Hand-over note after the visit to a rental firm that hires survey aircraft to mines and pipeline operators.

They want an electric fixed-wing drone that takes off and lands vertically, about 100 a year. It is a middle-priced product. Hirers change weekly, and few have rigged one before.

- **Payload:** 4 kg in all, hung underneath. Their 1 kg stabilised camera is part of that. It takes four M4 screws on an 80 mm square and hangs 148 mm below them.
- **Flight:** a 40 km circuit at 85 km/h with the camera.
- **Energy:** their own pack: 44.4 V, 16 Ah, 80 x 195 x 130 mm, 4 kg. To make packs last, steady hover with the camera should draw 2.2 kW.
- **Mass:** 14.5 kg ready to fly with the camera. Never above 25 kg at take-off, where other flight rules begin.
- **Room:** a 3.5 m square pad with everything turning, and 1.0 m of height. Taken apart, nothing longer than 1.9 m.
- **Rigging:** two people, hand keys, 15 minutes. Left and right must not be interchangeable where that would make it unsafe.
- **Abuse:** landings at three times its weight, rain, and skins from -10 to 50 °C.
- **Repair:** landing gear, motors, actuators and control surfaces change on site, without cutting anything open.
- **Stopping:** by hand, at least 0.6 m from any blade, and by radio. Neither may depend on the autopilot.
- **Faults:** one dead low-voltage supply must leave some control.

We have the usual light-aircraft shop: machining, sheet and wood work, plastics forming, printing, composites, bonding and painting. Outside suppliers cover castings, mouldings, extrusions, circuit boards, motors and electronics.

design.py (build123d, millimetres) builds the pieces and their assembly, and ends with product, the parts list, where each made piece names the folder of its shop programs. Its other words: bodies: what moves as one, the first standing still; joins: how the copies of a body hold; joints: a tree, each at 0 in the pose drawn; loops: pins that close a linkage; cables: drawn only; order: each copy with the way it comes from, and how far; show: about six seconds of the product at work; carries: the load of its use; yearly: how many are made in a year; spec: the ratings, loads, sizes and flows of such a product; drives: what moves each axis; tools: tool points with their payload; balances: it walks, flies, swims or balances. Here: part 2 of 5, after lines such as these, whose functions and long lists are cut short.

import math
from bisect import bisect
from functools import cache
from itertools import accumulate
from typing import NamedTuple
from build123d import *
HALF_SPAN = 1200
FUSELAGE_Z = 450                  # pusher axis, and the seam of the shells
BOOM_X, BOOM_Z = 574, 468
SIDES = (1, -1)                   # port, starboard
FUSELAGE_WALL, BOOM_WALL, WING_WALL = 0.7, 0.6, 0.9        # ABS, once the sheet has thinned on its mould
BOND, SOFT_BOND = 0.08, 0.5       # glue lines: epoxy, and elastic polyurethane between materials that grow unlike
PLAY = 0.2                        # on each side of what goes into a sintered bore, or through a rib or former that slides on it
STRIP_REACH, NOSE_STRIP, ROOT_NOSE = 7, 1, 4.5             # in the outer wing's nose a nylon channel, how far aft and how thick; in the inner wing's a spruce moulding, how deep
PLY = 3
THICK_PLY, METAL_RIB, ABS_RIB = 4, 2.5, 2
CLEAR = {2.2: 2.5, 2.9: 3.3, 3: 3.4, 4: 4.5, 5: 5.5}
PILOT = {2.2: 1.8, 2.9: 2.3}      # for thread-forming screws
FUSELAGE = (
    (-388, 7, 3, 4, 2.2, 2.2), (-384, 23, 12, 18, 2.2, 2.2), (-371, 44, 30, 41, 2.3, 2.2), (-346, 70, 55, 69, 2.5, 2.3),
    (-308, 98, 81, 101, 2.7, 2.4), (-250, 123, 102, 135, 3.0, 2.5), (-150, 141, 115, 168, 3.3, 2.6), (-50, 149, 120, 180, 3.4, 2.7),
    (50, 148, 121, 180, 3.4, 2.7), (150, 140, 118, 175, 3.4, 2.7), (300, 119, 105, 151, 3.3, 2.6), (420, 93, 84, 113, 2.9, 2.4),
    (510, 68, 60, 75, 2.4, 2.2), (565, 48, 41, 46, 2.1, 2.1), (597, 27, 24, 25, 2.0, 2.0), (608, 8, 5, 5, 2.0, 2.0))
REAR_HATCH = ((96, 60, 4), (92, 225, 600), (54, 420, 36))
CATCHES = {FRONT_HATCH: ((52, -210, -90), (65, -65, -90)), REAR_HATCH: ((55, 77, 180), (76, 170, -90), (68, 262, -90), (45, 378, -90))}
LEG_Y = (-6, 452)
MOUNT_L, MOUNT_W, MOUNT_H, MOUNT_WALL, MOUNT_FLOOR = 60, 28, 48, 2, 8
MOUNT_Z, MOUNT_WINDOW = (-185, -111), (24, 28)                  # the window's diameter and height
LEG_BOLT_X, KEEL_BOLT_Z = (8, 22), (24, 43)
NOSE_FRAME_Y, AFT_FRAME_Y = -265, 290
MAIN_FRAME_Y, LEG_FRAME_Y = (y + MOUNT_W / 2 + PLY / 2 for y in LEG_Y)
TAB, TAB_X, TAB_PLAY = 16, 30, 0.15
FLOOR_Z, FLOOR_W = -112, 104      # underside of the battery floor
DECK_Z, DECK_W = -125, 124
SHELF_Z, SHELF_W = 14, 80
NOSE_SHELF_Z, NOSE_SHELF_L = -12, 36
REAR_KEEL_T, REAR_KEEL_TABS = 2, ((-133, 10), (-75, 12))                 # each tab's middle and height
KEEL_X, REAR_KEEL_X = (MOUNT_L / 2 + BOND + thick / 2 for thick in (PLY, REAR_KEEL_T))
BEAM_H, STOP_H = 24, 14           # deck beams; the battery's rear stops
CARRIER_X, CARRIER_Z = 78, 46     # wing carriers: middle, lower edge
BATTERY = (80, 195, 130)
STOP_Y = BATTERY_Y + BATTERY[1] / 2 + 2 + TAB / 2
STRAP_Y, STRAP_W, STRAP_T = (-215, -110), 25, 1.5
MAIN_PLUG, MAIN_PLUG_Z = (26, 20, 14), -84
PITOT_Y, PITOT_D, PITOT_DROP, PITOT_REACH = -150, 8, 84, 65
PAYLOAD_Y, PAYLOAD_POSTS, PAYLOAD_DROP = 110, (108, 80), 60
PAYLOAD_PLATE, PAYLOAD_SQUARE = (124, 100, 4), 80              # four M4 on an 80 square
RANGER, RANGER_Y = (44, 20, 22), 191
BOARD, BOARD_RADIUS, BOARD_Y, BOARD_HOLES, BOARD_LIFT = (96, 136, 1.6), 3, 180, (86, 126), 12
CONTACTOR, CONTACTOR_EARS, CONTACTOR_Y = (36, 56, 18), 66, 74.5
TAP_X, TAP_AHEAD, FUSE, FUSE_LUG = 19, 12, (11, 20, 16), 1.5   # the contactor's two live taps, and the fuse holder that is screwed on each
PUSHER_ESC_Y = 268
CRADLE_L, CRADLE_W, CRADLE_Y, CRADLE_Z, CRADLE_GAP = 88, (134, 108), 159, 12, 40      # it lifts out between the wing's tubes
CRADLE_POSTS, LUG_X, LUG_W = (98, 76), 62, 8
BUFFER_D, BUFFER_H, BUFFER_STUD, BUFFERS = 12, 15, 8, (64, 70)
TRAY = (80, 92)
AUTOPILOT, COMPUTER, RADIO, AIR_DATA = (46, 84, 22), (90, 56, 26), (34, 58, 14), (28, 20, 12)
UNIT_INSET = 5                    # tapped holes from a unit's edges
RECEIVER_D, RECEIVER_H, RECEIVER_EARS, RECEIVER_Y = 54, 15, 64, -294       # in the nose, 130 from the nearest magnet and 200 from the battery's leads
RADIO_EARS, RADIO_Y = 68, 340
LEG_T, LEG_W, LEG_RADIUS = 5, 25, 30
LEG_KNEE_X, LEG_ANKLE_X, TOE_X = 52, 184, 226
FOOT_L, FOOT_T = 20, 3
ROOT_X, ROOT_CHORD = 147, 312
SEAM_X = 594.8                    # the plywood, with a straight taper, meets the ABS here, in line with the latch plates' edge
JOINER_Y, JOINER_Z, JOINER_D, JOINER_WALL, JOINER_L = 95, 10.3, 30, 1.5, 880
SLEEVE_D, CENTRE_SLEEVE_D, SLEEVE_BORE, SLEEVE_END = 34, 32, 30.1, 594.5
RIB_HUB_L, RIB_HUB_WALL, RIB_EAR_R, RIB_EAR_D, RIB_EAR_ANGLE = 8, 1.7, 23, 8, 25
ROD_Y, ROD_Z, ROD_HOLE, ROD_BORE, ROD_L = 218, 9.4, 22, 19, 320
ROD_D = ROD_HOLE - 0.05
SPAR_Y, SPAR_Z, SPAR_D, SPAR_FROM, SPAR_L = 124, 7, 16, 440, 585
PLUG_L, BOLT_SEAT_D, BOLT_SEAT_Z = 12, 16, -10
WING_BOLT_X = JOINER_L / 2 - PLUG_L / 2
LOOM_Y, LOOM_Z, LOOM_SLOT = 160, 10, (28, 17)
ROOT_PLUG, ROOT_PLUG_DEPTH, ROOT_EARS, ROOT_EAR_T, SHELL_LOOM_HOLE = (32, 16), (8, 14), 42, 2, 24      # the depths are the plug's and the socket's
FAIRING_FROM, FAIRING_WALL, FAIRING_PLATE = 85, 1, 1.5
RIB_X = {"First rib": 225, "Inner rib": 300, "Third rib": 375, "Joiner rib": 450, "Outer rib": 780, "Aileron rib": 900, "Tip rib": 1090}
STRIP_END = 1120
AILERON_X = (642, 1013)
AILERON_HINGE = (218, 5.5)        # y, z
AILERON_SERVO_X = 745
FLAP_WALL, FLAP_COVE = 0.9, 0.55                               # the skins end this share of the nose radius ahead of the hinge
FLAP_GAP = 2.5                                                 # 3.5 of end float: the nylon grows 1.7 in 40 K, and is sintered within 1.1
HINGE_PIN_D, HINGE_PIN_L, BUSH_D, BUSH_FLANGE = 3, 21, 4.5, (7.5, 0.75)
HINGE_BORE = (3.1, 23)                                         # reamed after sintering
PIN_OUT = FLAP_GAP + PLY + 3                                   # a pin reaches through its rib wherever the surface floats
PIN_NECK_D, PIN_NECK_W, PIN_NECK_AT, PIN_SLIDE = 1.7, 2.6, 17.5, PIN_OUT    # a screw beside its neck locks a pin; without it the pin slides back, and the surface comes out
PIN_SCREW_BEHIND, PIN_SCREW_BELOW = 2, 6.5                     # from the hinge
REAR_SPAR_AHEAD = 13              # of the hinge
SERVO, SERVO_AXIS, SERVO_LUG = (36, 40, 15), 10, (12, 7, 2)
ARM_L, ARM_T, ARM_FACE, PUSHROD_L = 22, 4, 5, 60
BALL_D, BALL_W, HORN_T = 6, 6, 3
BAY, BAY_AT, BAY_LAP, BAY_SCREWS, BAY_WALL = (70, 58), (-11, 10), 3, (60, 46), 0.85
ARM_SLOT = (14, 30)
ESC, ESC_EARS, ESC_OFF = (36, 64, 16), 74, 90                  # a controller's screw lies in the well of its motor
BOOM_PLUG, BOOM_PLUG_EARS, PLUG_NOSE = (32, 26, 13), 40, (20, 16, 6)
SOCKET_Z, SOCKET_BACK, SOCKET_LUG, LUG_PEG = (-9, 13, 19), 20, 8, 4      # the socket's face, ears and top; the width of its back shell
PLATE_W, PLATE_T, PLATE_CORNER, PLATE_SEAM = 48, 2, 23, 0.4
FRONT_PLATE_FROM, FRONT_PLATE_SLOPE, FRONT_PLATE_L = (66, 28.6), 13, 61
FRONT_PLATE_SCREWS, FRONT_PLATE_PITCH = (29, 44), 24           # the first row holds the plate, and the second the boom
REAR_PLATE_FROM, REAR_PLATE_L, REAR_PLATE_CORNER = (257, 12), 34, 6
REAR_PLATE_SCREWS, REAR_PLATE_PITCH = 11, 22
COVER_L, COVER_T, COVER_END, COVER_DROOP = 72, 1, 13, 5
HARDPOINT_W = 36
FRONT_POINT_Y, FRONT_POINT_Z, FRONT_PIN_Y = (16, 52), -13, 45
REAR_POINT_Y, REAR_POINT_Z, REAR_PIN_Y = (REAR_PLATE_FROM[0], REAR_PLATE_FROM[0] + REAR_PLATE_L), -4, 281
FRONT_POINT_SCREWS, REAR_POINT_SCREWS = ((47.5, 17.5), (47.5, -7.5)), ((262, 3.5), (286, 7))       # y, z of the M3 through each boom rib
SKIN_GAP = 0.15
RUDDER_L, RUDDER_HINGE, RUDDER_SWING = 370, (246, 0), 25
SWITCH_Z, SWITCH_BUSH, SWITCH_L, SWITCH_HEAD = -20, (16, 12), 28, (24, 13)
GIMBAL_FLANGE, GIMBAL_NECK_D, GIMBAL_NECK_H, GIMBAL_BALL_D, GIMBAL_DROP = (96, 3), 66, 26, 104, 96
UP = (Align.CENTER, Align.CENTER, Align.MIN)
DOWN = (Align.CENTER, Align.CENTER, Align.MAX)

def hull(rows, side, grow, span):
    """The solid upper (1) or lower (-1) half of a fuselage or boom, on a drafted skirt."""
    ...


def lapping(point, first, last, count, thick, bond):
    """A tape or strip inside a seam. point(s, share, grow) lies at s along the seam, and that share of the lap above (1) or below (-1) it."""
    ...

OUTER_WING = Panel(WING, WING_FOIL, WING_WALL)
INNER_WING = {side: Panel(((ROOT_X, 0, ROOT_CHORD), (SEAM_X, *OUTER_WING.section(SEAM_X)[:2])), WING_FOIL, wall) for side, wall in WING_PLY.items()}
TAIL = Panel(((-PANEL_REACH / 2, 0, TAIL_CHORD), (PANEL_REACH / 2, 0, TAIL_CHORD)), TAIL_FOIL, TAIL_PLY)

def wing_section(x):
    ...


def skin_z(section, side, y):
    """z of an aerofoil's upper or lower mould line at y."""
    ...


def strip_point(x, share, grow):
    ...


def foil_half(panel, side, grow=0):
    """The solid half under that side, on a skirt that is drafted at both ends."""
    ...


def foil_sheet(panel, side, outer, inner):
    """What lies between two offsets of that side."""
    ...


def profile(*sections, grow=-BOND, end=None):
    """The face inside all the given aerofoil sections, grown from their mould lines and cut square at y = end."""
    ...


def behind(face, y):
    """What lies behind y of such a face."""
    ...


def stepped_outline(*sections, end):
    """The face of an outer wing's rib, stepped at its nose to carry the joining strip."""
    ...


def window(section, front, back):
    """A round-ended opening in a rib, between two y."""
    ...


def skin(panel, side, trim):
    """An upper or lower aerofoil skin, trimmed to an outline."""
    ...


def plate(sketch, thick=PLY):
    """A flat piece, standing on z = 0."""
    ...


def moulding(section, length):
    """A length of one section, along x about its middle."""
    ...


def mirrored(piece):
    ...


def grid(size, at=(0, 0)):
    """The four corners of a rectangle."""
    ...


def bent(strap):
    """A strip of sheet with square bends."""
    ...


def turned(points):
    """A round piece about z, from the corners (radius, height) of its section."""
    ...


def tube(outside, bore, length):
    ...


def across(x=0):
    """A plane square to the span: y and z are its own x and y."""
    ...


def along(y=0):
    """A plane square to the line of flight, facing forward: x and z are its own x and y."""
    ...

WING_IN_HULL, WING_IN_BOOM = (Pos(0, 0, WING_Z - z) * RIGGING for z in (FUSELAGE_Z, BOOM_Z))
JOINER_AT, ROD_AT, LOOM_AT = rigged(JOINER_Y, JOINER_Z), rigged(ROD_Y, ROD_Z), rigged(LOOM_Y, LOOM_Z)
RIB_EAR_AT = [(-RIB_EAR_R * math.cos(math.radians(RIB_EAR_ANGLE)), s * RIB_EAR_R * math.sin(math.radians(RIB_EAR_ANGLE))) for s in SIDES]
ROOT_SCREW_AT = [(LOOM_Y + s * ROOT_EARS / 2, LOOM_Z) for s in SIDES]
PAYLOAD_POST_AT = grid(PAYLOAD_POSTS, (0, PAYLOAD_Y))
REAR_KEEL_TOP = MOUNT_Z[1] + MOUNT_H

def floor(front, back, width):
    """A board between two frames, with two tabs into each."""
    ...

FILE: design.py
def make_battery_floor():
    with BuildSketch() as sketch:
        add(floor(NOSE_FRAME_Y, MAIN_FRAME_Y, FLOOR_W))
        with Locations(*((s * (BATTERY[0] + STRAP_T) / 2, y) for s in SIDES for y in STRAP_Y)):
            Rectangle(THICK_PLY, STRAP_W + 2, mode=Mode.SUBTRACT)
        with Locations((0, PITOT_Y)):
            Circle(PITOT_D / 2 + BOND, mode=Mode.SUBTRACT)
        with Locations(*((s * KEEL_X, STOP_Y) for s in SIDES)):
            Rectangle(PLY + TAB_PLAY, TAB + TAB_PLAY, mode=Mode.SUBTRACT)
        with Locations((0, -35), (0, PITOT_Y - 55), (0, PITOT_Y + 46)):
            RectangleRounded(46, 58, 12, mode=Mode.SUBTRACT)
    return plate(sketch.sketch, THICK_PLY)


def make_front_keel():
    """Braces the front leg mount and carries the battery's floor; its tooth stops the battery from behind. x is aft, y up."""
    front, back, low = NOSE_FRAME_Y + PLY / 2, MAIN_FRAME_Y - PLY / 2, MOUNT_Z[0] + 9
    with BuildSketch() as sketch:
        Polygon((front, FLOOR_Z - 10), (STRAP_Y[1], FLOOR_Z - 27), (back - MOUNT_W, low), (back, low), (back, FLOOR_Z), (front, FLOOR_Z), align=None)
        with Locations((STOP_Y, FLOOR_Z)):
            Rectangle(TAB, 2 * (THICK_PLY + STOP_H))
        with Locations(*((y, FLOOR_Z) for y in STRAP_Y)):
            Rectangle(STRAP_W + 2, 2 * STRAP_T + 1, mode=Mode.SUBTRACT)
        with Locations(*((LEG_Y[0], MOUNT_Z[0] + z) for z in KEEL_BOLT_Z)):
            Circle(CLEAR[4] / 2, mode=Mode.SUBTRACT)
        with Locations((-50, FLOOR_Z - 26)):
            SlotOverall(54, 26, mode=Mode.SUBTRACT)
    return plate(sketch.sketch)


def make_rear_keel():
    """Bolted to the rear leg mount and tabbed into the frames before and behind it, it takes the legs' drag."""
    front, back, z = AFT_FRAME_Y + PLY / 2, LEG_FRAME_Y - PLY / 2, REAR_KEEL_TABS[0][0]
    corners = (front, z - 9), (back - MOUNT_W, MOUNT_Z[1] + 12), (back, MOUNT_Z[1] + 24), (back, REAR_KEEL_TOP), (back - MOUNT_W, REAR_KEEL_TOP), (front, z + 14)
    with BuildSketch() as sketch:
        Polygon(*corners, align=None)
        for y, (middle, high) in zip((front, back), REAR_KEEL_TABS):
            with Locations((y, middle)):
                Rectangle(2 * PLY, high)
        with Locations(*((LEG_Y[1], MOUNT_Z[1] + z) for z in KEEL_BOLT_Z)):
            Circle(CLEAR[4] / 2, mode=Mode.SUBTRACT)
        for k in range(1, 7):
            low, high = (Vector(a) + (Vector(b) - Vector(a)) * (k / 6.6) for a, b in (corners[:2], corners[:3:-1]))
            with Locations((low + high) / 2):
                Circle(min(round((high - low).length / 2 - 5.5), 9), mode=Mode.SUBTRACT)
    return plate(sketch.sketch, REAR_KEEL_T)


BEAM_TAB_Y = [PAYLOAD_Y + s * PAYLOAD_POSTS[1] / 2 for s in SIDES]


def make_deck_beam():
    """Stiffens an edge of the deck, from which the payload hangs."""
    with BuildSketch() as sketch:
        with Locations(((MAIN_FRAME_Y + AFT_FRAME_Y) / 2, DECK_Z - 7 + BEAM_H / 2)):
            Rectangle(AFT_FRAME_Y - MAIN_FRAME_Y - PLY, BEAM_H)
        with Locations(*((y, DECK_Z + THICK_PLY / 2) for y in BEAM_TAB_Y)):
            Rectangle(TAB + TAB_PLAY, THICK_PLY + TAB_PLAY, mode=Mode.SUBTRACT)
    return plate(sketch.sketch)


def unit_holes(size, at=(0, 0)):
    """The tapped holes under a bought box: four, or two under a small one."""
    if min(size[:2]) > 40:
        return grid((size[0] - 2 * UNIT_INSET, size[1] - 2 * UNIT_INSET), at)
    reach = max(size[:2]) / 2 - UNIT_INSET
    return [(at[0] + s * reach * (size[0] > size[1]), at[1] + s * reach * (size[0] <= size[1])) for s in SIDES]


BOARD_HOLE_AT = grid(BOARD_HOLES, (0, BOARD_Y))
PUSHER_ESC_HOLES, CONTACTOR_HOLES, RECEIVER_HOLES = ([(s * pitch / 2, y) for s in SIDES]
                                                     for pitch, y in ((ESC_EARS, PUSHER_ESC_Y), (CONTACTOR_EARS, CONTACTOR_Y), (RECEIVER_EARS, RECEIVER_Y)))
RADIO_HOLES = [(0, RADIO_Y + s * RADIO_EARS / 2) for s in SIDES]
DECK_STANDOFF_AT = [*BOARD_HOLE_AT, *PUSHER_ESC_HOLES, *CONTACTOR_HOLES]


def make_deck():
    with BuildSketch() as sketch:
        add(floor(MAIN_FRAME_Y, AFT_FRAME_Y, DECK_W))
        with Locations(*((0, y) for y in BEAM_TAB_Y)):
            Rectangle(DECK_W + 2 * PLY, TAB)
        with Locations(*PAYLOAD_POST_AT):
            Circle(CLEAR[4] / 2, mode=Mode.SUBTRACT)
        with Locations(*DECK_STANDOFF_AT, *unit_holes(RANGER, (0, RANGER_Y))):
            Circle(CLEAR[3] / 2, mode=Mode.SUBTRACT)
        for y, width, length in ((PAYLOAD_Y + 12, 52, 108), (40, 84, 34), (240, 60, 72)):
            with Locations((0, y)):
                RectangleRounded(width, length, 12, mode=Mode.SUBTRACT)
    return plate(sketch.sketch, THICK_PLY)


def make_shelf():
    with BuildSketch() as sketch:
        add(floor(AFT_FRAME_Y, LEG_FRAME_Y, SHELF_W))
        with Locations(*RADIO_HOLES):
            Circle(CLEAR[3] / 2, mode=Mode.SUBTRACT)
        for y, length in ((RADIO_Y, 50), (RADIO_Y + 79, 72)):
            with Locations((0, y)):
                RectangleRounded(SHELF_W - 24, length, 12, mode=Mode.SUBTRACT)
    return plate(sketch.sketch)


def make_nose_shelf():
    """Tabbed into the nose frame, for the satellite receiver and its compass."""
    back = NOSE_FRAME_Y - PLY / 2
    with BuildSketch() as sketch:
        with Locations((0, back - NOSE_SHELF_L / 2)):
            Rectangle(SHELF_W, NOSE_SHELF_L)
            fillet(sketch.vertices().group_by(Axis.Y)[0], 8)
            SlotOverall(46, 18, mode=Mode.SUBTRACT)
        with Locations(*((s * TAB_X, back) for s in SIDES)):
            Rectangle(TAB, 2 * PLY)
        with Locations(*RECEIVER_HOLES):
            Circle(CLEAR[3] / 2, mode=Mode.SUBTRACT)
    return plate(sketch.sketch)


def make_wing_carrier():
    """Takes the lift from the wing's tubes into the main and aft frames; its top dips under a magnet's lug."""
    front, back, z = MAIN_FRAME_Y + PLY / 2, AFT_FRAME_Y - PLY / 2, JOINER_AT[1]
    dip = [(CATCHES[REAR_HATCH][1][1] + s * 6, z + 12.5) for s in SIDES]
    with BuildSketch() as sketch:
        Polygon((front, CARRIER_Z), (back, CARRIER_Z), (back, z - 12), (ROD_Y + 8, z + 14), *dip, (JOINER_Y + 14, z + 23), (JOINER_Y - 14, z + 23), (front, z), align=None)
        with Locations(((front + back) / 2, CARRIER_Z + TAB)):
            Rectangle(back - front + 2 * PLY, TAB)
        with Locations(JOINER_AT):
            Circle(CENTRE_SLEEVE_D / 2 + BOND, mode=Mode.SUBTRACT)
        with Locations(ROD_AT):
            Circle(ROD_D / 2 + BOND, mode=Mode.SUBTRACT)
        with Locations(((front + JOINER_Y - CENTRE_SLEEVE_D / 2) / 2, z - 11)):
            SlotOverall(44, 26, mode=Mode.SUBTRACT)
        with Locations((LOOM_Y, z - 11)):
            SlotOverall(60, 26, mode=Mode.SUBTRACT)
        with Locations((back - 30, z - 20)):
            SlotOverall(36, 18, mode=Mode.SUBTRACT)
    return plate(sketch.sketch, THICK_PLY)


def make_centre_sleeve():
    return tube(CENTRE_SLEEVE_D, SLEEVE_BORE, 2 * ROOT_X - 1)


def bolted(piece, *heights):
    """A tube along z with a hole across it, along x, for a wing bolt at each height."""
    with BuildPart() as part:
        add(piece)
        with Locations(*((0, 0, z) for z in heights)):
            Cylinder(CLEAR[5] / 2, 2 * SLEEVE_D, rotation=(0, 90, 0), mode=Mode.SUBTRACT)
    return part.part


def make_wing_joiner():
    return bolted(tube(JOINER_D, JOINER_D - 2 * JOINER_WALL, JOINER_L), PLUG_L / 2, JOINER_L - PLUG_L / 2)


PLUG_R = JOINER_D / 2 - JOINER_WALL - BOND
PLUG_OUTSIDE = [(PLUG_R - 0.5, 0), (PLUG_R, 0.5), (PLUG_R, PLUG_L - 0.5), (PLUG_R - 0.5, PLUG_L)]


def make_joiner_plug():
    """The captive nut in each end of the joiner, tapped M5 across."""
    with BuildPart() as part:
        add(turned([(0, 0), *PLUG_OUTSIDE, (0, PLUG_L)]))
        with Locations((0, 0, PLUG_L / 2)):
            Cylinder(5 / 2, JOINER_D, rotation=(0, 90, 0), mode=Mode.SUBTRACT)
    return part.part


def make_incidence_rod():
    outside, bore = ROD_D / 2, ROD_BORE / 2
    return turned([(bore, 0), (outside - 1, 0), (outside, 1), (outside, ROD_L - 1), (outside - 1, ROD_L), (bore, ROD_L)])


ROOT_FACE = ROOT_X - ROOT_EAR_T   # where the root plug meets its socket
PLUG_BACK = ROOT_FACE - ROOT_PLUG_DEPTH[0]


@cache
def make_port_fairing():
    """Fills the corner between the wing's root and the flank, about the wing's datum. The root plug is screwed to the floor of a pocket in it."""
    section, tubes = wing_section(ROOT_X), ((JOINER_Y, JOINER_Z, CENTRE_SLEEVE_D), (ROD_Y, ROD_Z, ROD_D))
    pocket = ROOT_EARS + EAR_W + 4 * PLAY, ROOT_PLUG[1] + 4 * PLAY
    with BuildPart() as part:
        with BuildSketch(across(FAIRING_FROM)):
            add(profile(section, grow=section.wall))
        extrude(amount=ROOT_X - FAIRING_FROM)
        with BuildSketch(across(FAIRING_FROM)):
            add(profile(section, grow=section.wall - FAIRING_WALL, end=section.trail - 14))
            for y, z, diameter in tubes:
                with Locations((y, z)):
                    Circle(diameter / 2 + PLAY + FAIRING_WALL, mode=Mode.SUBTRACT)
                    Rectangle(2, 2 * SLEEVE_D, mode=Mode.SUBTRACT)
        extrude(amount=ROOT_X - FAIRING_FROM - FAIRING_PLATE, mode=Mode.SUBTRACT)
        with BuildSketch(across(PLUG_BACK - 7)):
            with Locations((LOOM_Y, LOOM_Z)):
                Rectangle(*(size + 2 * FAIRING_WALL for size in pocket))
        extrude(amount=ROOT_X - PLUG_BACK + 7)
        add(hull(FUSELAGE, 1, FUSELAGE_WALL + BOND + 0.04, (section.lead - 20, section.trail + 20)).moved(WING_IN_HULL.inverse()), mode=Mode.SUBTRACT)
        with BuildSketch(across(FAIRING_FROM)):
            for y, z, diameter in tubes:
                with Locations((y, z)):
                    Circle(diameter / 2 + PLAY)
            with Locations((LOOM_Y, LOOM_Z)):
                Rectangle(ROOT_PLUG[0] - 2, ROOT_PLUG[1] - 1)
            with Locations(*ROOT_SCREW_AT):
                Circle(PILOT[2.9] / 2)
            with Locations((JOINER_Y, JOINER_Z)), Locations(*RIB_EAR_AT):       # room for the heads of the root rib's screws
                Circle(4.3)
        extrude(amount=ROOT_X, mode=Mode.SUBTRACT)
        with BuildSketch(across(PLUG_BACK)):
            with Locations((LOOM_Y, LOOM_Z)):
                Rectangle(*pocket)
        extrude(amount=ROOT_X, mode=Mode.SUBTRACT)
    return part.part


def make_starboard_fairing():
    return mirrored(make_port_fairing())


# ---------------------------------------------------------------- Legs and payload
def rounded(length, width, radius, at=(0, 0)):
    with BuildSketch() as sketch:
        with Locations(at):
            RectangleRounded(length, width, radius)
    return sketch.sketch


def mount_outline():
    return rounded(MOUNT_L, MOUNT_W, 4)


def mount_pocket():
    return rounded(MOUNT_L - 2 * MOUNT_WALL, MOUNT_W - 2 * MOUNT_WALL, 5.5)


def make_leg_mount():
    with BuildPart() as part:
        extrude(mount_outline(), amount=MOUNT_H, dir=(0, 0, 1))
        with BuildSketch(Plane.XY.offset(MOUNT_FLOOR)):
            add(mount_pocket())
        extrude(amount=MOUNT_H, mode=Mode.SUBTRACT)
        with Locations(*((s * x, 0) for s in SIDES for x in LEG_BOLT_X)):
            Cylinder(5 / 2, MOUNT_H, align=UP, mode=Mode.SUBTRACT)
        with Locations(*((0, 0, z) for z in KEEL_BOLT_Z)):
            Cylinder(CLEAR[4] / 2, MOUNT_L, rotation=(0, 90, 0), mode=Mode.SUBTRACT)
        with Locations((0, 0, MOUNT_WINDOW[1])):
            Cylinder(MOUNT_WINDOW[0] / 2, MOUNT_W, rotation=(90, 0, 0), mode=Mode.SUBTRACT)
    return part.part


def leg(k):
    """The strap of a front (0) or rear (1) leg: flange under the mount, strut, toe."""
    drop, reach = FUSELAGE_Z + MOUNT_Z[k] - LEG_T - FOOT_T, LEG_ANKLE_X - LEG_KNEE_X
    angle = math.atan2(drop, reach)
    setback = (LEG_RADIUS + LEG_T / 2) * math.tan(angle / 2)
    return dict(flats=(LEG_KNEE_X - 0.5 - setback, math.hypot(drop, reach) - 2 * setback, TOE_X - LEG_ANKLE_X - setback),
                bends=(-math.degrees(angle), math.degrees(angle)), ends=(2, 4), width=LEG_W, thick=LEG_T, radius=LEG_RADIUS,
                holes=[(0, x - 0.5, 0, CLEAR[5]) for x in LEG_BOLT_X])


def make_front_leg():
    return bent(leg(0))


def make_rear_leg():
    return bent(leg(1))


def make_foot():
    with BuildSketch() as sketch:
        RectangleRounded(FOOT_L, LEG_W, 4)
    return plate(sketch.sketch, FOOT_T)


def make_payload_plate():
    with BuildSketch() as sketch:
        RectangleRounded(*PAYLOAD_PLATE[:2], 8)
        RectangleRounded(66, 80, 16, mode=Mode.SUBTRACT)
        with Locations(*((s * 47, 0) for s in SIDES)):
            SlotOverall(60, 16, rotation=90, mode=Mode.SUBTRACT)
        with Locations(*grid(PAYLOAD_POSTS)):
            Circle(CLEAR[4] / 2, mode=Mode.SUBTRACT)
        with Locations(*grid((PAYLOAD_SQUARE,) * 2)):
            Circle(4 / 2, mode=Mode.SUBTRACT)
    return plate(sketch.sketch, PAYLOAD_PLATE[2])


def make_gimbal_base():
    with BuildPart() as part:
        with BuildSketch():
            RectangleRounded(GIMBAL_FLANGE[0], GIMBAL_FLANGE[0], 8)
            with Locations(*grid((PAYLOAD_SQUARE,) * 2)):
                Circle(CLEAR[4] / 2, mode=Mode.SUBTRACT)
        extrude(amount=-GIMBAL_FLANGE[1])
        Cylinder(GIMBAL_NECK_D / 2, GIMBAL_NECK_H, align=DOWN)
        with Locations((0, 0, -GIMBAL_NECK_H)):
            Cylinder(15.03, 12, align=UP, mode=Mode.SUBTRACT)
    return part.part


def make_gimbal_yoke():
    cheek = GIMBAL_BALL_D / 2 - 10
    with BuildPart() as part:
        with Locations((0, 0, -GIMBAL_NECK_H - 0.5)):
            Cylinder(15, 12.45, align=UP)
            Cylinder(GIMBAL_NECK_D / 2, 13, align=DOWN)
        with BuildSketch(across()):
            with Locations((0, -GIMBAL_DROP)):
                Circle(26)
                Rectangle(44, GIMBAL_DROP - GIMBAL_NECK_H - 2, align=(Align.CENTER, Align.MIN))
        extrude(amount=cheek + 12, both=True)
        with Locations((0, 0, -GIMBAL_NECK_H - 13.5)):
            Box(2 * cheek + 0.2, GIMBAL_BALL_D, 2 * GIMBAL_BALL_D, align=DOWN, mode=Mode.SUBTRACT)
        with Locations(Pos(0, 0, -GIMBAL_DROP) * Rot(0, 90, 0)):
            Cylinder(8.03, 2 * cheek + 16.2, mode=Mode.SUBTRACT)
    return part.part


def make_gimbal_camera():
    cheek = GIMBAL_BALL_D / 2 - 10
    with BuildPart() as part:
        Sphere(GIMBAL_BALL_D / 2)
        Box(2 * cheek, GIMBAL_BALL_D - 16, GIMBAL_BALL_D + 2, mode=Mode.INTERSECT)
        Cylinder(8, 2 * cheek + 16, rotation=(0, 90, 0))
        with BuildSketch(along(8 - GIMBAL_BALL_D / 2)):
            with Locations((-8, 0)):
                Circle(14)
            with Locations((16, 0)):
                Circle(7)
        extrude(amount=-3, mode=Mode.SUBTRACT)
    return part.part


# ---------------------------------------------------------------- Avionics
LUG_SCREW_AT = [(s * LUG_X, CRADLE_Y + way * CRADLE_POSTS[1] / 2) for way in (-1, 1) for s in SIDES]
CRADLE_POST_AT = grid(CRADLE_POSTS, (0, CRADLE_Y))
BUFFER_AT = grid(BUFFERS, (0, CRADLE_Y))
COMPUTER_AT, AIR_DATA_AT = (0, CRADLE_Y + 14), (0, CRADLE_Y - 30)


def cradle_plate(width, holes, windows):
    """windows: x, y, width, length"""
    with BuildSketch() as sketch:
        with Locations((0, CRADLE_Y)):
            RectangleRounded(width, CRADLE_L, 4)
        for x, y, *size in windows:
            with Locations((x, y)):
                RectangleRounded(*size, 6, mode=Mode.SUBTRACT)
        for x, y, diameter in [*holes, *((x, y, CLEAR[3]) for x, y in CRADLE_POST_AT)]:
            with Locations((x, y)):
                Circle(diameter / 2, mode=Mode.SUBTRACT)
    return plate(sketch.sketch)


def make_upper_cradle_plate():
    return cradle_plate(CRADLE_W[0], [*((x, y, CLEAR[2.9]) for x, y in LUG_SCREW_AT), *((x, y, CLEAR[3]) for x, y in BUFFER_AT)], [(0, CRADLE_Y, 108, 50)])


def make_lower_cradle_plate():
    return cradle_plate(CRADLE_W[1], [(x, y, CLEAR[3]) for x, y in [*unit_holes(COMPUTER, COMPUTER_AT), *unit_holes(AIR_DATA, AIR_DATA_AT)]], [(*COMPUTER_AT, 68, 42)])


def lug(at, tube_d, screw_y):
    """Hangs from one of the wing's tubes, on whose axis is the origin; the cradle lies on its foot, and is screwed down."""
    reach, drop = screw_y - at[0], at[1] - CRADLE_Z
    with BuildPart() as part:
        with BuildSketch(across()):
            Circle(tube_d / 2 + 2.5)
            Rectangle(LUG_W, drop, align=(Align.CENTER, Align.MAX))
            with Locations((reach / 2, -drop - LUG_W / 2)):
                Rectangle(abs(reach) + LUG_W, LUG_W)
            Circle(tube_d / 2 + PLAY, mode=Mode.SUBTRACT)
        extrude(amount=LUG_W / 2, both=True)
        with Locations((0, reach, -drop)):
            Cylinder(PILOT[2.9] / 2, LUG_W, align=DOWN, mode=Mode.SUBTRACT)
    return part.part


def make_front_lug():
    return lug(JOINER_AT, CENTRE_SLEEVE_D, LUG_SCREW_AT[0][1])


def make_rear_lug():
    return lug(ROD_AT, ROD_D, LUG_SCREW_AT[-1][1])


def make_autopilot_tray():
    with BuildSketch() as sketch:
        RectangleRounded(*TRAY, 6)
        RectangleRounded(24, 56, 8, mode=Mode.SUBTRACT)
        with Locations(*grid(BUFFERS), *unit_holes(AUTOPILOT)):
            Circle(CLEAR[3] / 2, mode=Mode.SUBTRACT)
    return plate(sketch.sketch)


def make_rubber_mount():
    """Four of them give the autopilot a natural frequency near 33 Hz, under the rotors' 55."""
    with BuildPart() as part:
        Cylinder(BUFFER_D / 2, BUFFER_H, align=UP)
        with Locations((0, 0, -BUFFER_STUD)):
            Cylinder(3 / 2, BUFFER_H + 2 * BUFFER_STUD, align=UP)
    return part.part


def unit(size, fins=0):
    """A bought box with M3 holes underneath, and cooling fins on top if it has any."""
    with BuildPart() as part:
        with BuildSketch():
            RectangleRounded(*size[:2], 2)
        extrude(amount=size[2])
        if fins:
            with Locations((0, 0, size[2])), GridLocations((size[0] - 6) / fins, 1, fins, 1):
                Box(2.5, size[1] + 2, size[2] / 5, align=DOWN, mode=Mode.SUBTRACT)
        with Locations(*unit_holes(size)):
            Cylinder(3 / 2, 7, align=UP, mode=Mode.SUBTRACT)
    return part.part


def make_autopilot():
    with BuildPart() as part:
        add(unit(AUTOPILOT))
        with Locations(*((0, s * 31, AUTOPILOT[2]) for s in SIDES)):
            Box(AUTOPILOT[0] + 2, 24, 7, align=DOWN, mode=Mode.SUBTRACT)
    return part.part


def make_computer():
    return unit(COMPUTER, 14)


def make_air_data_sensor():
    return unit(AIR_DATA)


def make_radio():
    with BuildPart() as part:
        add(eared(RADIO, RADIO_EARS))
        with Locations(*((s * 10, RADIO[1] / 2 + 4, 3) for s in SIDES)):
            Box(8, 10, 8, align=UP)
            Cylinder(3, 46, align=UP)
    return part.part

def make_satellite_receiver():
    with BuildPart() as part:
        Cylinder(RECEIVER_D / 2, RECEIVER_H, align=UP)
        fillet(part.edges().sort_by(Axis.Z)[-1], 5)
        add(eared((EAR_W, EAR_W, EAR_T), RECEIVER_EARS))
    return part.part


TAP_AT = [(-TAP_AHEAD, -s * TAP_X) for s in SIDES]


def make_contactor():
    with BuildPart() as part:
        add(eared(CONTACTOR, CONTACTOR_EARS))
        with Locations(*((x, y, CONTACTOR[2]) for x, y in TAP_AT)):
            Cylinder(3 / 2, 7, align=DOWN, mode=Mode.SUBTRACT)
    return part.part


def make_feed_fuse():
    """A holder with its blade fuse. The lug at the origin is its inlet, so that no wire lies ahead of the fuse."""
    with BuildPart() as part:
        with BuildSketch():
            SlotCenterPoint((0, EAR_W / 2), (0, 0), EAR_W)
            Circle(3.2 / 2, mode=Mode.SUBTRACT)
        extrude(amount=FUSE_LUG)
        with Locations((0, 5, 0)):
            Box(*FUSE, align=(Align.CENTER, Align.MIN, Align.MIN))
    return part.part


def make_range_finder():
    with BuildPart() as part:
        add(unit(RANGER))
        with Locations(*((s * 9, 0, RANGER[2]) for s in SIDES)):
            Cylinder(7, 18, align=UP)
    return part.part


def make_pitot_probe():
    with BuildPart() as part:
        Cylinder(PITOT_D / 2, THICK_PLY - 2, align=UP)
        Cylinder(PITOT_D / 2 + 0.5, PITOT_DROP + 4, align=DOWN)
        with Locations(Pos(0, 0, -PITOT_DROP) * Rot(90, 0, 0)):
            Cylinder(2.5, PITOT_REACH, align=UP)
            with Locations((0, 0, 10)):
                Cylinder(1, PITOT_REACH, align=UP, mode=Mode.SUBTRACT)
    return part.part


def make_battery():
    with BuildPart() as part:
        Box(*BATTERY, align=UP)
        fillet(part.edges().filter_by(Axis.Y), 4)
    return part.part


def make_battery_strap():
    with BuildPart() as part:
        with BuildSketch(along()):
            with Locations((0, (BATTERY[2] - THICK_PLY) / 2)):
                RectangleRounded(BATTERY[0] + 2 * STRAP_T, BATTERY[2] + THICK_PLY + 2 * STRAP_T, 3)
                RectangleRounded(BATTERY[0], BATTERY[2] + THICK_PLY, 1.2, mode=Mode.SUBTRACT)
        extrude(amount=STRAP_W / 2, both=True)
    return part.part


def connector(size, male, nose=PLUG_NOSE, play=0.2):
    """Half of a keyed connector: its mating face lies on z = 0, its body below."""
    with BuildPart() as part:
        Box(*size, align=DOWN)
        with BuildSketch() as key:
            Rectangle(nose[0] + play * (not male), nose[1] + play * (not male))
            chamfer(key.vertices().group_by(Axis.Y)[-1], nose[1] / 4)
        extrude(amount=nose[2] if male else -nose[2] - 0.5, mode=Mode.ADD if male else Mode.SUBTRACT)
    return part.part


FLAT_NOSE = (22, 9, 6)


def make_main_socket():
    return connector((MAIN_PLUG[0], MAIN_PLUG[2], MAIN_PLUG[1] - 6), False, FLAT_NOSE, play=-0.04)


def make_main_plug():
    return connector((MAIN_PLUG[0], MAIN_PLUG[2], MAIN_PLUG[1]), True, FLAT_NOSE)


def root_connector(depth, male, ears_z):
    with BuildPart() as part:
        with BuildSketch(Plane.XY.offset(ears_z)):
            SlotCenterToCenter(ROOT_EARS, EAR_W)
            Rectangle(*ROOT_PLUG, mode=Mode.SUBTRACT)
            with GridLocations(ROOT_EARS, 1, 2, 1):
                Circle(3.2 / 2, mode=Mode.SUBTRACT)
        extrude(amount=ROOT_EAR_T)
        add(connector((*ROOT_PLUG, depth), male, FLAT_NOSE))
    return part.part


def make_root_plug():
    return root_connector(ROOT_PLUG_DEPTH[0], True, -ROOT_PLUG_DEPTH[0])


def make_root_socket():
    return root_connector(ROOT_PLUG_DEPTH[1], False, -ROOT_EAR_T)


def make_arming_switch():
    """The stop button. Its bezel lies on z = 0; a blow latches it open, and a twist lets the pilot arm the drives."""
    bush, (head, high) = SWITCH_BUSH[0] / 2, SWITCH_HEAD
    with BuildPart() as part:
        add(turned([(0, -SWITCH_L), (bush - 1, -SWITCH_L), (bush - 1, -SWITCH_BUSH[1]), (bush, -SWITCH_BUSH[1]), (bush, 0), (bush + 2, 0), (bush + 2, 2),
                    (bush - 1, 2), (bush - 1, high / 2), (head / 2, high / 2), (head / 2, high), (0, high)]))
        fillet(part.edges().sort_by(Axis.Z)[-1], 3)
    return part.part


def make_power_board():
    with BuildSketch() as sketch:
        RectangleRounded(*BOARD[:2], BOARD_RADIUS)
        with Locations(*grid(BOARD_HOLES)):
            Circle(3.2 / 2, mode=Mode.SUBTRACT)
    return plate(sketch.sketch, BOARD[2])


# ================================================================ Control surfaces and their servos
def nose_circle(section, hinge):
    """The height of the middle of a control surface's round nose, and its radius."""
    top, bottom = (skin_z(section, side, hinge[0]) for side in SIDES)
    return (top + bottom) / 2, (top - bottom) / 2 + section.wall - 0.2


def flap_section(section, hinge, inset=0):
    """A round nose at the hinge, and the aerofoil's own lines behind it; with an inset, the hollow inside them."""
    y, (z, radius), trail = hinge[0], nose_circle(section, hinge), section.trail
    flanks = [Edge.make_three_point_arc((y, z + side * radius), *((at, skin_z(section, side, at) + side * section.wall) for at in ((y + trail) / 2, trail))) for side in SIDES]
    share = 1 - 9 * inset / (trail - y)
    top, bottom = ([flank @ (share * k / 2) - Vector(0, side * 1.05 * inset) for k in range(3)] for flank, side in zip(flanks, SIDES))
    with BuildSketch() as sketch:
        with BuildLine():
            RadiusArc(bottom[0], (y - radius + inset, z), radius - inset)
            RadiusArc((y - radius + inset, z), top[0], radius - inset)
            ThreePointArc(*top)
            Line(top[2], bottom[2])
            ThreePointArc(*bottom[::-1])
        make_face()
    return sketch.face()


def flap(ends, sections, hinge, horn_x):
    """A hollow control surface with a web at its horn, the horn, and for each hinge pin a boss, a screw's seat and a slot to slide it by."""
    (y, z), (start, stop) = hinge, ends
    bore, neck = HINGE_BORE[1], PIN_NECK_AT - PIN_OUT
    seats = [(x + way * neck, y + PIN_SCREW_BEHIND, z - PIN_SCREW_BELOW) for x, way in zip(ends, SIDES)]
    with BuildPart() as part:
        loft([across(x) * flap_section(section, hinge) for x, section in zip(ends, sections)], ruled=True)
        with BuildPart(mode=Mode.SUBTRACT):
            loft([across(x) * flap_section(section, hinge, FLAP_WALL) for x, section in zip((start + 1.5, stop - 1.5), sections)], ruled=True)
            with BuildSketch(across(start), across(stop - bore - 2)):
                with Locations((y - 4, z)):
                    Rectangle(15, 6)
            extrude(amount=bore + 2, mode=Mode.SUBTRACT)
            with Locations(*seats):
                Cylinder(3.5, 30, mode=Mode.SUBTRACT)
            with Locations((horn_x, y, z)):
                Box(HORN_T + 2, 14, 40, mode=Mode.SUBTRACT)
        with BuildSketch(across(horn_x)):
            Polygon((y - 1, z - 3), (y - 4, z - ARM_L), (y + 4, z - ARM_L), (y + 16, z - 3), align=None)
            with Locations((y, z - ARM_L)):
                Circle(4.2)
                Circle(3.1 / 2, mode=Mode.SUBTRACT)
        extrude(amount=HORN_T / 2, both=True)
        with Locations(*seats):
            Cylinder(3.3, PIN_SCREW_BELOW, align=UP)
            Cylinder(2.4, 10, align=DOWN, mode=Mode.SUBTRACT)
            Cylinder(PILOT[2.2] / 2, 9.8, align=UP, mode=Mode.SUBTRACT)
        with BuildSketch(across(start), across(stop - bore)):
            with Locations((y, z)):
                Circle(HINGE_BORE[0] / 2)
        extrude(amount=bore, mode=Mode.SUBTRACT)
        with BuildSketch(Plane.XY.offset(z)):
            with Locations(*((x + way * (neck + PIN_SLIDE / 2), y - 1.4) for x, way in zip(ends, SIDES))):
                SlotCenterToCenter(PIN_SLIDE, 1.6)
        extrude(amount=-ARM_L, mode=Mode.SUBTRACT)
        with BuildSketch(across(start), across(stop - 3)):       # the powder leaves here
            with Locations((y + 8, z - 0.3 * z)):
                Circle(2.1)
        extrude(amount=3, mode=Mode.SUBTRACT)
    return part.part


def flap_cutout(ends, sections, hinge):
    """What the skins leave open for a control surface."""
    (start, stop), back = ends, max(section.trail for section in sections) + 30
    front = [hinge[0] - FLAP_COVE * nose_circle(section, hinge)[1] - 2 for section in sections]
    with BuildSketch() as sketch:
        Polygon((start - FLAP_GAP, front[0]), (stop + FLAP_GAP, front[1]), (stop + FLAP_GAP, back), (start - FLAP_GAP, back), align=None)
        fillet(sketch.vertices().sort_by(Axis.Y)[:2], 1.6)
    return sketch.sketch


def rear_spar(ends, sections, hinge, thick):
    """The web that closes the cove; x is the span, y the height."""
    y = hinge[0] - REAR_SPAR_AHEAD
    top, bottom = ([(x, skin_z(section, side, y) - side * BOND) for x, section in zip(ends, sections)] for side in SIDES)
    with BuildSketch() as sketch:
        Polygon(*bottom, *top[::-1], align=None)
    return plate(sketch.sketch, thick)


HORN_X = ARM_FACE - HORN_T / 2
SERVO_LUG_AT = [(-SERVO[0] / 2, -SERVO_AXIS - SERVO_LUG[1] / 2), (-SERVO[0] / 2, SERVO[1] - SERVO_AXIS + SERVO_LUG[1] / 2)]
BAY_SCREW_AT = grid(BAY_SCREWS, BAY_AT)
# Where a servo's output axis leaves its case, in the port wing and in a tail panel
WING_SERVO = Vector(AILERON_SERVO_X, AILERON_HINGE[0] - PUSHROD_L, AILERON_HINGE[1])
TAIL_SERVO = Vector(-BAY_AT[0], RUDDER_HINGE[0] - PUSHROD_L, RUDDER_HINGE[1])


def bay(servo, grow=0):
    with BuildSketch() as sketch:
        with Locations((servo.X + BAY_AT[0], servo.Y + BAY_AT[1])):
            RectangleRounded(BAY[0] + 2 * grow, BAY[1] + 2 * grow, 4 + grow)
    return sketch.sketch


def panel_of(servo):
    return TAIL if servo is TAIL_SERVO else OUTER_WING


def cover_screws(servo):
    """x, y and z of the flat pads on which the heads of a cover's screws bear."""
    at = [(servo.X + x, servo.Y + y) for x, y in BAY_SCREW_AT]
    return [(x, y, round(skin_z(panel_of(servo).section(x), -1, y) - BAY_WALL - 0.4, 1)) for x, y in at]


def servo_frame(servo):
    """Bonded inside the lower skin round the bay: two lugs for the servo, and four bosses for the cover."""
    x, y, z = servo
    with BuildPart() as part:
        with BuildSketch(Plane.XY.offset(z - 3)):
            add(bay(servo, BAY_LAP))
            add(bay(servo, -1), mode=Mode.SUBTRACT)
            with Locations(*((x + u + math.copysign(1.5, u - BAY_AT[0]), y + v + math.copysign(2, v - BAY_AT[1])) for u, v in BAY_SCREW_AT)):
                RectangleRounded(9, 10, 3)
        extrude(amount=-30)
        add(foil_half(panel_of(servo), -1, -BOND), mode=Mode.INTERSECT)
        for (u, v), way in zip(SERVO_LUG_AT, (-1, 1)):
            with Locations((x + u, y + v + way * 2.75, z + SERVO_LUG[2] / 2)):
                Box(SERVO_LUG[0], 11.5, 5, align=UP)
            with Locations((x + u, y + v + way * 6.5, z - 4)):
                Box(SERVO_LUG[0], 4, 6, align=UP)
        with Locations(*((x + u, y + v, z) for u, v in [*SERVO_LUG_AT, *BAY_SCREW_AT])):
            Cylinder(PILOT[2.2] / 2, 60, mode=Mode.SUBTRACT)
    return part.part


def servo_cover(servo):
    with BuildPart() as part:
        with BuildSketch():
            add(bay(servo, -0.3))
            with Locations((servo.X + ARM_FACE + 1.5, servo.Y + 2)):
                RectangleRounded(*ARM_SLOT, 3, mode=Mode.SUBTRACT)
        extrude(amount=-30)
        add(foil_sheet(panel_of(servo), -1, BAY_WALL, -BOND + 0.02), mode=Mode.INTERSECT)
        with Locations(*cover_screws(servo)):
            Cylinder(2.4, 0.9, align=UP)
        with Locations(*cover_screws(servo)):
            Cylinder(CLEAR[2.2] / 2, 10, mode=Mode.SUBTRACT)
    return part.part


def make_servo_case():
    with BuildPart() as part:
        with Locations((0, -SERVO_AXIS, 0)):
            Box(*SERVO, align=(Align.MAX, Align.MIN, Align.CENTER))
        fillet(part.edges().filter_by(Axis.X), 1.5)
        with Locations(*SERVO_LUG_AT):
            Box(*SERVO_LUG)
            Cylinder(CLEAR[2.2] / 2, SERVO_LUG[2], mode=Mode.SUBTRACT)
        Cylinder(3.02, 12, rotation=(0, 90, 0), mode=Mode.SUBTRACT)
    return part.part


def make_servo_arm():
    """The 25-tooth output shaft with its arm."""
    with BuildPart() as part:
        with BuildSketch(across(ARM_FACE - ARM_T)):
            SlotCenterPoint((0, -ARM_L / 2), (0, 0), 8)
            Circle(5)
            with Locations((0, -ARM_L)):
                Circle(3 / 2, mode=Mode.SUBTRACT)
        extrude(amount=ARM_T)
        with BuildSketch(across(-5.95)):
            Circle(3)
        extrude(amount=8)
    return part.part


def make_pushrod():
    """An M3 rod with a ball socket at each end; the first is at the origin."""
    with BuildPart() as part:
        with Locations(Rot(-90, 0, 0)):
            Cylinder(1.5, PUSHROD_L, align=UP)
            with Locations((0, 0, 8), (0, 0, PUSHROD_L - 8)):
                Cylinder(1.9, 12)
        with Locations((0, 0, 0), (0, PUSHROD_L, 0)):
            Cylinder(BALL_D / 2 + 1.2, 4, rotation=(0, 90, 0))
            Sphere(BALL_D / 2 + 0.04, rotation=(0, 90, 0), mode=Mode.SUBTRACT)
    return part.part


def make_link_ball():
    with BuildPart() as part:
        Sphere(BALL_D / 2)
        Cylinder(2, BALL_W)
        Cylinder(3.05 / 2, BALL_W + 1, mode=Mode.SUBTRACT)
    return part.part


def make_hinge_bush():
    flange_d, flange_t = BUSH_FLANGE
    bore = HINGE_PIN_D / 2 + 0.025
    return turned([(bore, -PLY), (BUSH_D / 2, -PLY), (BUSH_D / 2, 0), (flange_d / 2, 0), (flange_d / 2, flange_t), (bore, flange_t)])


def make_hinge_pin():
    with BuildPart() as part:
        add(dowel(HINGE_PIN_D, HINGE_PIN_L))
        with BuildSketch(Plane.XY.offset(PIN_NECK_AT)):
            Circle(HINGE_PIN_D)
            Circle(PIN_NECK_D / 2, mode=Mode.SUBTRACT)
        extrude(amount=PIN_NECK_W / 2, both=True, mode=Mode.SUBTRACT)
    return part.part


# ================================================================ Wing: the port panel, and its mirror image
AILERON_SECTIONS = [wing_section(x) for x in AILERON_X]
BOOM_RIB_X = [BOOM_X + s * (HARDPOINT_W / 2 + BOND + METAL_RIB / 2) for s in (-1, 1)]
HINGE_RIB_X = [AILERON_X[0] - FLAP_GAP - PLY / 2, AILERON_X[1] + FLAP_GAP + PLY / 2]
REAR_SPAR_X = (AILERON_X[0] - FLAP_GAP, AILERON_X[1] + FLAP_GAP)
ROOT_RIB_X = ROOT_X + METAL_RIB / 2
ANCHOR_RIB_X = BOOM_RIB_X[1] + METAL_RIB / 2 + SKIN_GAP + PLY / 2
ROOT_NOSE_X = (ROOT_X + METAL_RIB + 1, BOOM_RIB_X[0] - METAL_RIB / 2 - 2.5)
ROOT_SWEEP = math.degrees(math.atan(wing_section(SEAM_X).lead / (SEAM_X - ROOT_X)))
ROOT_NOSE_L = round(ROOT_NOSE_X[1] - ROOT_NOSE_X[0])
SOCKET_LUG_AT = [(LOOM_Y + s * BOOM_PLUG_EARS / 2, SOCKET_Z[1] + SOCKET_LUG / 2) for s in SIDES]


@cache
def root_trim(side):
    """What is kept of a plywood skin, in plan. The lower one ends on the inboard boom rib, and leaves the boom socket's bay open."""
    start, stop = ROOT_X + SKIN_GAP, SEAM_X - SKIN_GAP if side > 0 else BOOM_X - HARDPOINT_W / 2 - 0.5
    with BuildSketch() as sketch:
        Polygon((start, -30), (stop, -30), *((x, wing_section(x).trail) for x in (stop, start)), align=None)
        for x, y, way in ((BOOM_X - HARDPOINT_W / 2 - 0.5, FRONT_POINT_Y[1] + 1, Align.MAX), (BOOM_X - PLATE_W / 2 - 0.5, REAR_POINT_Y[0] - 1, Align.MIN)):
            if x < stop:
                with Locations((x, y)):
                    RectangleRounded(100, 100, 1.6, align=(Align.MIN, way), mode=Mode.SUBTRACT)
        if side < 0:
            with Locations((WING_BOLT_X, JOINER_Y)):
                Circle(BOLT_SEAT_D / 2 + 0.5, mode=Mode.SUBTRACT)
    return sketch.sketch


@cache
def make_port_upper_root_skin():
    return skin(INNER_WING[1], 1, root_trim(1))


@cache
def make_port_lower_root_skin():
    return skin(INNER_WING[-1], -1, root_trim(-1))


def make_starboard_upper_root_skin():
    return mirrored(make_port_upper_root_skin())


def make_starboard_lower_root_skin():
    return mirrored(make_port_lower_root_skin())


@cache
def wing_trim(side):
    """What is kept of an ABS skin, in plan."""
    edge = [(x, wing_section(x).trail) for x in (SEAM_X + SKIN_GAP, *range(650, HALF_SPAN + 1, 50))]
    with BuildSketch() as sketch:
        with BuildLine():
            Spline(*edge)
            Polyline(edge[-1], (HALF_SPAN, -30), (edge[0][0], -30), edge[0])
        make_face()
        add(flap_cutout(AILERON_X, AILERON_SECTIONS, AILERON_HINGE), mode=Mode.SUBTRACT)
        if side < 0:
            add(bay(WING_SERVO), mode=Mode.SUBTRACT)
    return sketch.sketch


@cache
def make_port_upper_skin():
    return skin(OUTER_WING, 1, wing_trim(1))


@cache
def make_port_lower_skin():
    return skin(OUTER_WING, -1, wing_trim(-1))


def make_starboard_upper_skin():
    return mirrored(make_port_upper_skin())


def make_starboard_lower_skin():
    return mirrored(make_port_lower_skin())


def root_nose_section():
    """It fits the nose at the boom; toward the root the epoxy at its two edges thickens to 0.5."""
    section = wing_section(ROOT_NOSE_X[1])
    return profile(section._replace(lead=0, trail=section.trail - section.lead), end=ROOT_NOSE)


def make_root_nose():
    """Both plywood skins close on it"""
    return moulding(root_nose_section(), ROOT_NOSE_L)


@cache
def make_port_middle_strip():
    return lapping(strip_point, ANCHOR_RIB_X + PLY / 2 + 0.5, RIB_X["Aileron rib"] - PLAY, 12, NOSE_STRIP, BOND)


@cache
def make_port_tip_strip():
    return lapping(strip_point, RIB_X["Aileron rib"] + PLAY, STRIP_END, 16, NOSE_STRIP, BOND)


def make_starboard_middle_strip():
    return mirrored(make_port_middle_strip())


def make_starboard_tip_strip():
    return mirrored(make_port_tip_strip())


def rib(x, windows, thick=PLY, end=None):
    """The wing's rib at x, with a hole for each tube and pin that passes it, and windows (from y, to y).
    Inboard of the boom it is plywood, bonded to the tubes; outboard it is ABS like its skins, and slides on the spar"""
    sections, inboard = [wing_section(x + s * thick / 2) for s in SIDES], x < SEAM_X
    holes = [(JOINER_Y, JOINER_Z, SLEEVE_D + 2 * BOND)] * inboard + [(SPAR_Y, SPAR_Z, SPAR_D + 2 * (BOND if inboard else PLAY))] * (SPAR_FROM < x <= HINGE_RIB_X[1])
    holes += [(*AILERON_HINGE, BUSH_D + 0.1)] * (x in HINGE_RIB_X)
    end = end or sections[0].trail - 14
    with BuildSketch() as sketch:
        add(behind(profile(*sections, end=end), sections[0].lead + ROOT_NOSE + BOND / 2) if inboard else stepped_outline(*sections, end=end))
        for y, z, diameter in holes:
            with Locations((y, z)):
                Circle(diameter / 2, mode=Mode.SUBTRACT)
        for span in windows:
            add(window(sections[0], *span), mode=Mode.SUBTRACT)
    return plate(sketch.sketch, thick)


INNER_WINDOWS = (26, 73), (117, 182), (187, 252)
REAR_SPAR_FRONT = AILERON_HINGE[0] - REAR_SPAR_AHEAD - ABS_RIB - BOND


def make_first_rib():
    return rib(RIB_X["First rib"], INNER_WINDOWS)


def make_inner_rib():
    return rib(RIB_X["Inner rib"], INNER_WINDOWS)


def make_third_rib():
    return rib(RIB_X["Third rib"], INNER_WINDOWS)


def make_joiner_rib():
    return rib(RIB_X["Joiner rib"], ((30, 73), (137, 184), (189, 244)))


def make_anchor_rib():
    """The root of the outer wing, and the one place where it is held: bonded to the spar, and for 50 each way from it,
    in elastic glue, to the outboard boom rib, whose screw heads it clears"""
    sections = [wing_section(ANCHOR_RIB_X + s * PLY / 2) for s in SIDES]
    with BuildSketch() as sketch:
        add(profile(*sections, end=REAR_POINT_Y[0] - 2))
        with Locations((SPAR_Y, SPAR_Z)):
            Circle(SPAR_D / 2 + BOND, mode=Mode.SUBTRACT)
        with Locations(*((y, z + math.copysign(5, z)) for y, z in FRONT_POINT_SCREWS)):
            SlotCenterToCenter(10, 7, rotation=90, mode=Mode.SUBTRACT)
        with Locations((JOINER_Y + RIB_EAR_AT[0][0], JOINER_Z)):
            SlotCenterToCenter(2 * RIB_EAR_AT[0][1], 9, rotation=90, mode=Mode.SUBTRACT)
        for span in ((58, 111), (142, 182), (187, 232)):
            add(window(sections[0], *span), mode=Mode.SUBTRACT)
    return plate(sketch.sketch)


def make_inboard_hinge_rib():
    return rib(HINGE_RIB_X[0], ((36, 110), (137, 200)))


def make_outer_rib():
    return rib(RIB_X["Outer rib"], ((50, 110), (137, 194)), ABS_RIB, REAR_SPAR_FRONT)


def make_aileron_rib():
    return rib(RIB_X["Aileron rib"], ((68, 110), (137, 194)), ABS_RIB, REAR_SPAR_FRONT)


def make_outboard_hinge_rib():
    return rib(HINGE_RIB_X[1], ((137, 195),))


def make_tip_rib():
    return rib(RIB_X["Tip rib"], (), ABS_RIB)


def metal_rib(x, windows, end):
    """A rib that carries a boom's moment: round the sleeve it is screwed and bonded to a hub"""
    sections = [wing_section(x + s * METAL_RIB / 2) for s in SIDES]
    with BuildSketch() as sketch:
        add(profile(*sections, end=end))
        with Locations((JOINER_Y, JOINER_Z)):
            Circle(SLEEVE_D / 2 + BOND, mode=Mode.SUBTRACT)
            with Locations(*RIB_EAR_AT):
                Circle(4.2 / 2, mode=Mode.SUBTRACT)
        for span in windows:
            add(window(sections[0], *span), mode=Mode.SUBTRACT)
    return sketch.sketch


def make_root_rib():
    with BuildSketch() as sketch:
        add(metal_rib(ROOT_RIB_X, ((8, 66), (117, 134), (186, 202), (234, 266)), ROOT_CHORD - 30))
        with Locations((ROD_Y, ROD_Z)):
            Circle(ROD_HOLE / 2, mode=Mode.SUBTRACT)
        with Locations((LOOM_Y, LOOM_Z)):
            Rectangle(*(size + 2 * PLAY for size in ROOT_PLUG), mode=Mode.SUBTRACT)
        with Locations(*ROOT_SCREW_AT):
            Circle(3 / 2, mode=Mode.SUBTRACT)
    return plate(sketch.sketch, METAL_RIB)


def boom_rib(x):
    """Its tail leaves the wing under the rear latch plate, and is as deep as the hardpoint that it carries."""
    with BuildSketch() as sketch:
        add(metal_rib(x, ((25, 43), (52, 66), (187, 214), (219, 246)), REAR_POINT_Y[0] + 1))
        with Locations((REAR_POINT_Y[0], REAR_POINT_Z)):
            Rectangle(REAR_POINT_Y[1] - REAR_POINT_Y[0], REAR_PLATE_FROM[1] - REAR_POINT_Z - BOND, align=(Align.MIN, Align.MIN))
        with Locations((SPAR_Y, SPAR_Z)):
            Circle(SPAR_D / 2 + BOND, mode=Mode.SUBTRACT)
        with Locations((LOOM_Y, LOOM_Z)):
            SlotOverall(*LOOM_SLOT, mode=Mode.SUBTRACT)
        with Locations(*SOCKET_LUG_AT):
            Circle(LUG_PEG / 2 + PLAY, mode=Mode.SUBTRACT)
        with Locations(*FRONT_POINT_SCREWS, *REAR_POINT_SCREWS):
            Circle(3.2 / 2, mode=Mode.SUBTRACT)
    return plate(sketch.sketch, METAL_RIB)


def make_inboard_boom_rib():
    return boom_rib(BOOM_RIB_X[0])


def make_outboard_boom_rib():
    return boom_rib(BOOM_RIB_X[1])


def rib_hub_outline():
    """A ring for the sleeve with two ears in front."""
    ring, ear = SLEEVE_D / 2 + BOND + RIB_HUB_WALL, RIB_EAR_D / 2
    centre = Vector(RIB_EAR_AT[0])
    flank = centre.normalized().rotate(Axis.Z, -math.degrees(math.acos((ring - ear) / RIB_EAR_R)))
    with BuildSketch() as sketch:
        with BuildLine():
            RadiusArc((ring, 0), flank * ring, -ring)
            Line(flank * ring, centre + flank * ear)
            RadiusArc(centre + flank * ear, centre - Vector(ear, 0), -ear)
            Line(centre - Vector(ear, 0), (centre.X - ear, 0))
            mirror(about=Plane.XZ)
        make_face()
    return sketch.sketch


def make_rib_hub():
    """Gives a metal rib a long bond on the sleeve"""
    with BuildSketch() as sketch:
        add(rib_hub_outline())
        Circle(SLEEVE_D / 2 + BOND, mode=Mode.SUBTRACT)
        with Locations(*RIB_EAR_AT):
            Circle(4 / 2, mode=Mode.SUBTRACT)
    return plate(sketch.sketch, RIB_HUB_L)


def make_wing_rear_spar():
    return rear_spar(REAR_SPAR_X, [wing_section(x) for x in REAR_SPAR_X], AILERON_HINGE, ABS_RIB)


def make_wing_sleeve():
    return bolted(tube(SLEEVE_D, SLEEVE_BORE, SLEEVE_END - ROOT_X), WING_BOLT_X - ROOT_X)


def make_outer_spar():
    return tube(SPAR_D, SPAR_D - 2, SPAR_L)


def make_bolt_seat():
    """A flat for the wing bolt's head, bonded under the sleeve; the origin is on the sleeve's axis."""
    with BuildPart() as part:
        with BuildSketch(Plane.XY.offset(BOLT_SEAT_Z - JOINER_Z)):
            Circle(BOLT_SEAT_D / 2)
            Circle(CLEAR[5] / 2, mode=Mode.SUBTRACT)
        extrude(amount=SLEEVE_D / 4)
        Cylinder(SLEEVE_D / 2 + BOND, 2 * BOLT_SEAT_D, rotation=(0, 90, 0), mode=Mode.SUBTRACT)
    return part.part


@cache
def make_port_aileron():
    return flap(AILERON_X, AILERON_SECTIONS, AILERON_HINGE, WING_SERVO.X + HORN_X)


def make_starboard_aileron():
    return mirrored(make_port_aileron())


@cache
def make_port_servo_frame():
    return servo_frame(WING_SERVO)


def make_starboard_servo_frame():
    return mirrored(make_port_servo_frame())


@cache
def make_port_servo_cover():
    return servo_cover(WING_SERVO)


def make_starboard_servo_cover():
    return mirrored(make_port_servo_cover())


# ---------------------------------------------------------------- Where a boom hangs, about the boom's place in the chord plane
# Each plate and cover runs along its own x, away from the wing, with its underside on z = 0
FRONT_PLATE_AT = Pos(0, *FRONT_PLATE_FROM) * Rot(FRONT_PLATE_SLOPE, 0, 0) * Rot(0, 0, -90)
REAR_PLATE_AT = Pos(0, *REAR_PLATE_FROM) * Rot(0, 0, 90)
COVER_AT = [at * Pos(length + PLATE_SEAM, 0, PLATE_T - COVER_T) * Rot(0, COVER_DROOP, 0) for at, length in ((FRONT_PLATE_AT, FRONT_PLATE_L), (REAR_PLATE_AT, REAR_PLATE_L))]
FRONT_PLATE_HOLES = [(x, s * FRONT_PLATE_PITCH / 2) for x in FRONT_PLATE_SCREWS for s in SIDES]
REAR_PLATE_HOLES = [(REAR_PLATE_SCREWS, s * REAR_PLATE_PITCH / 2) for s in SIDES]
FRONT_HOLES, REAR_HOLES = ([at * Pos(*hole) for hole in holes] for at, holes in ((FRONT_PLATE_AT, FRONT_PLATE_HOLES), (REAR_PLATE_AT, REAR_PLATE_HOLES)))
COVER_HOLES = [at * Pos(COVER_L - COVER_END, 0) for at in COVER_AT]
FRONT_POINT_THREAD, SIDE_THREAD = 12, 7


def side_holes(screws):
    """The mouths of a hardpoint's tapped holes for the boom ribs, with z pointing out."""
    return [Pos(s * HARDPOINT_W / 2, y, z) * Rot(0, s * 90, 0) for s in SIDES for y, z in screws]


def latch_plate(length, corners, holes, thick=PLATE_T):
    """corners: the radii at its two ends"""
    with BuildSketch() as sketch:
        Rectangle(length, PLATE_W, align=(Align.MIN, Align.CENTER))
        for end, radius in zip((0, -1), corners):
            fillet(sketch.vertices().group_by(Axis.X)[end], radius)
        with Locations(*holes):
            Circle(CLEAR[4] / 2, mode=Mode.SUBTRACT)
    return plate(sketch.sketch, thick)


def make_front_latch_plate():
    return latch_plate(FRONT_PLATE_L, (PLATE_CORNER, 1), FRONT_PLATE_HOLES)


def make_rear_latch_plate():
    return latch_plate(REAR_PLATE_L, (REAR_PLATE_CORNER, 1), REAR_PLATE_HOLES)


def make_latch_cover():
    return latch_plate(COVER_L, (1, PLATE_CORNER), [(COVER_L - COVER_END, 0)], COVER_T)
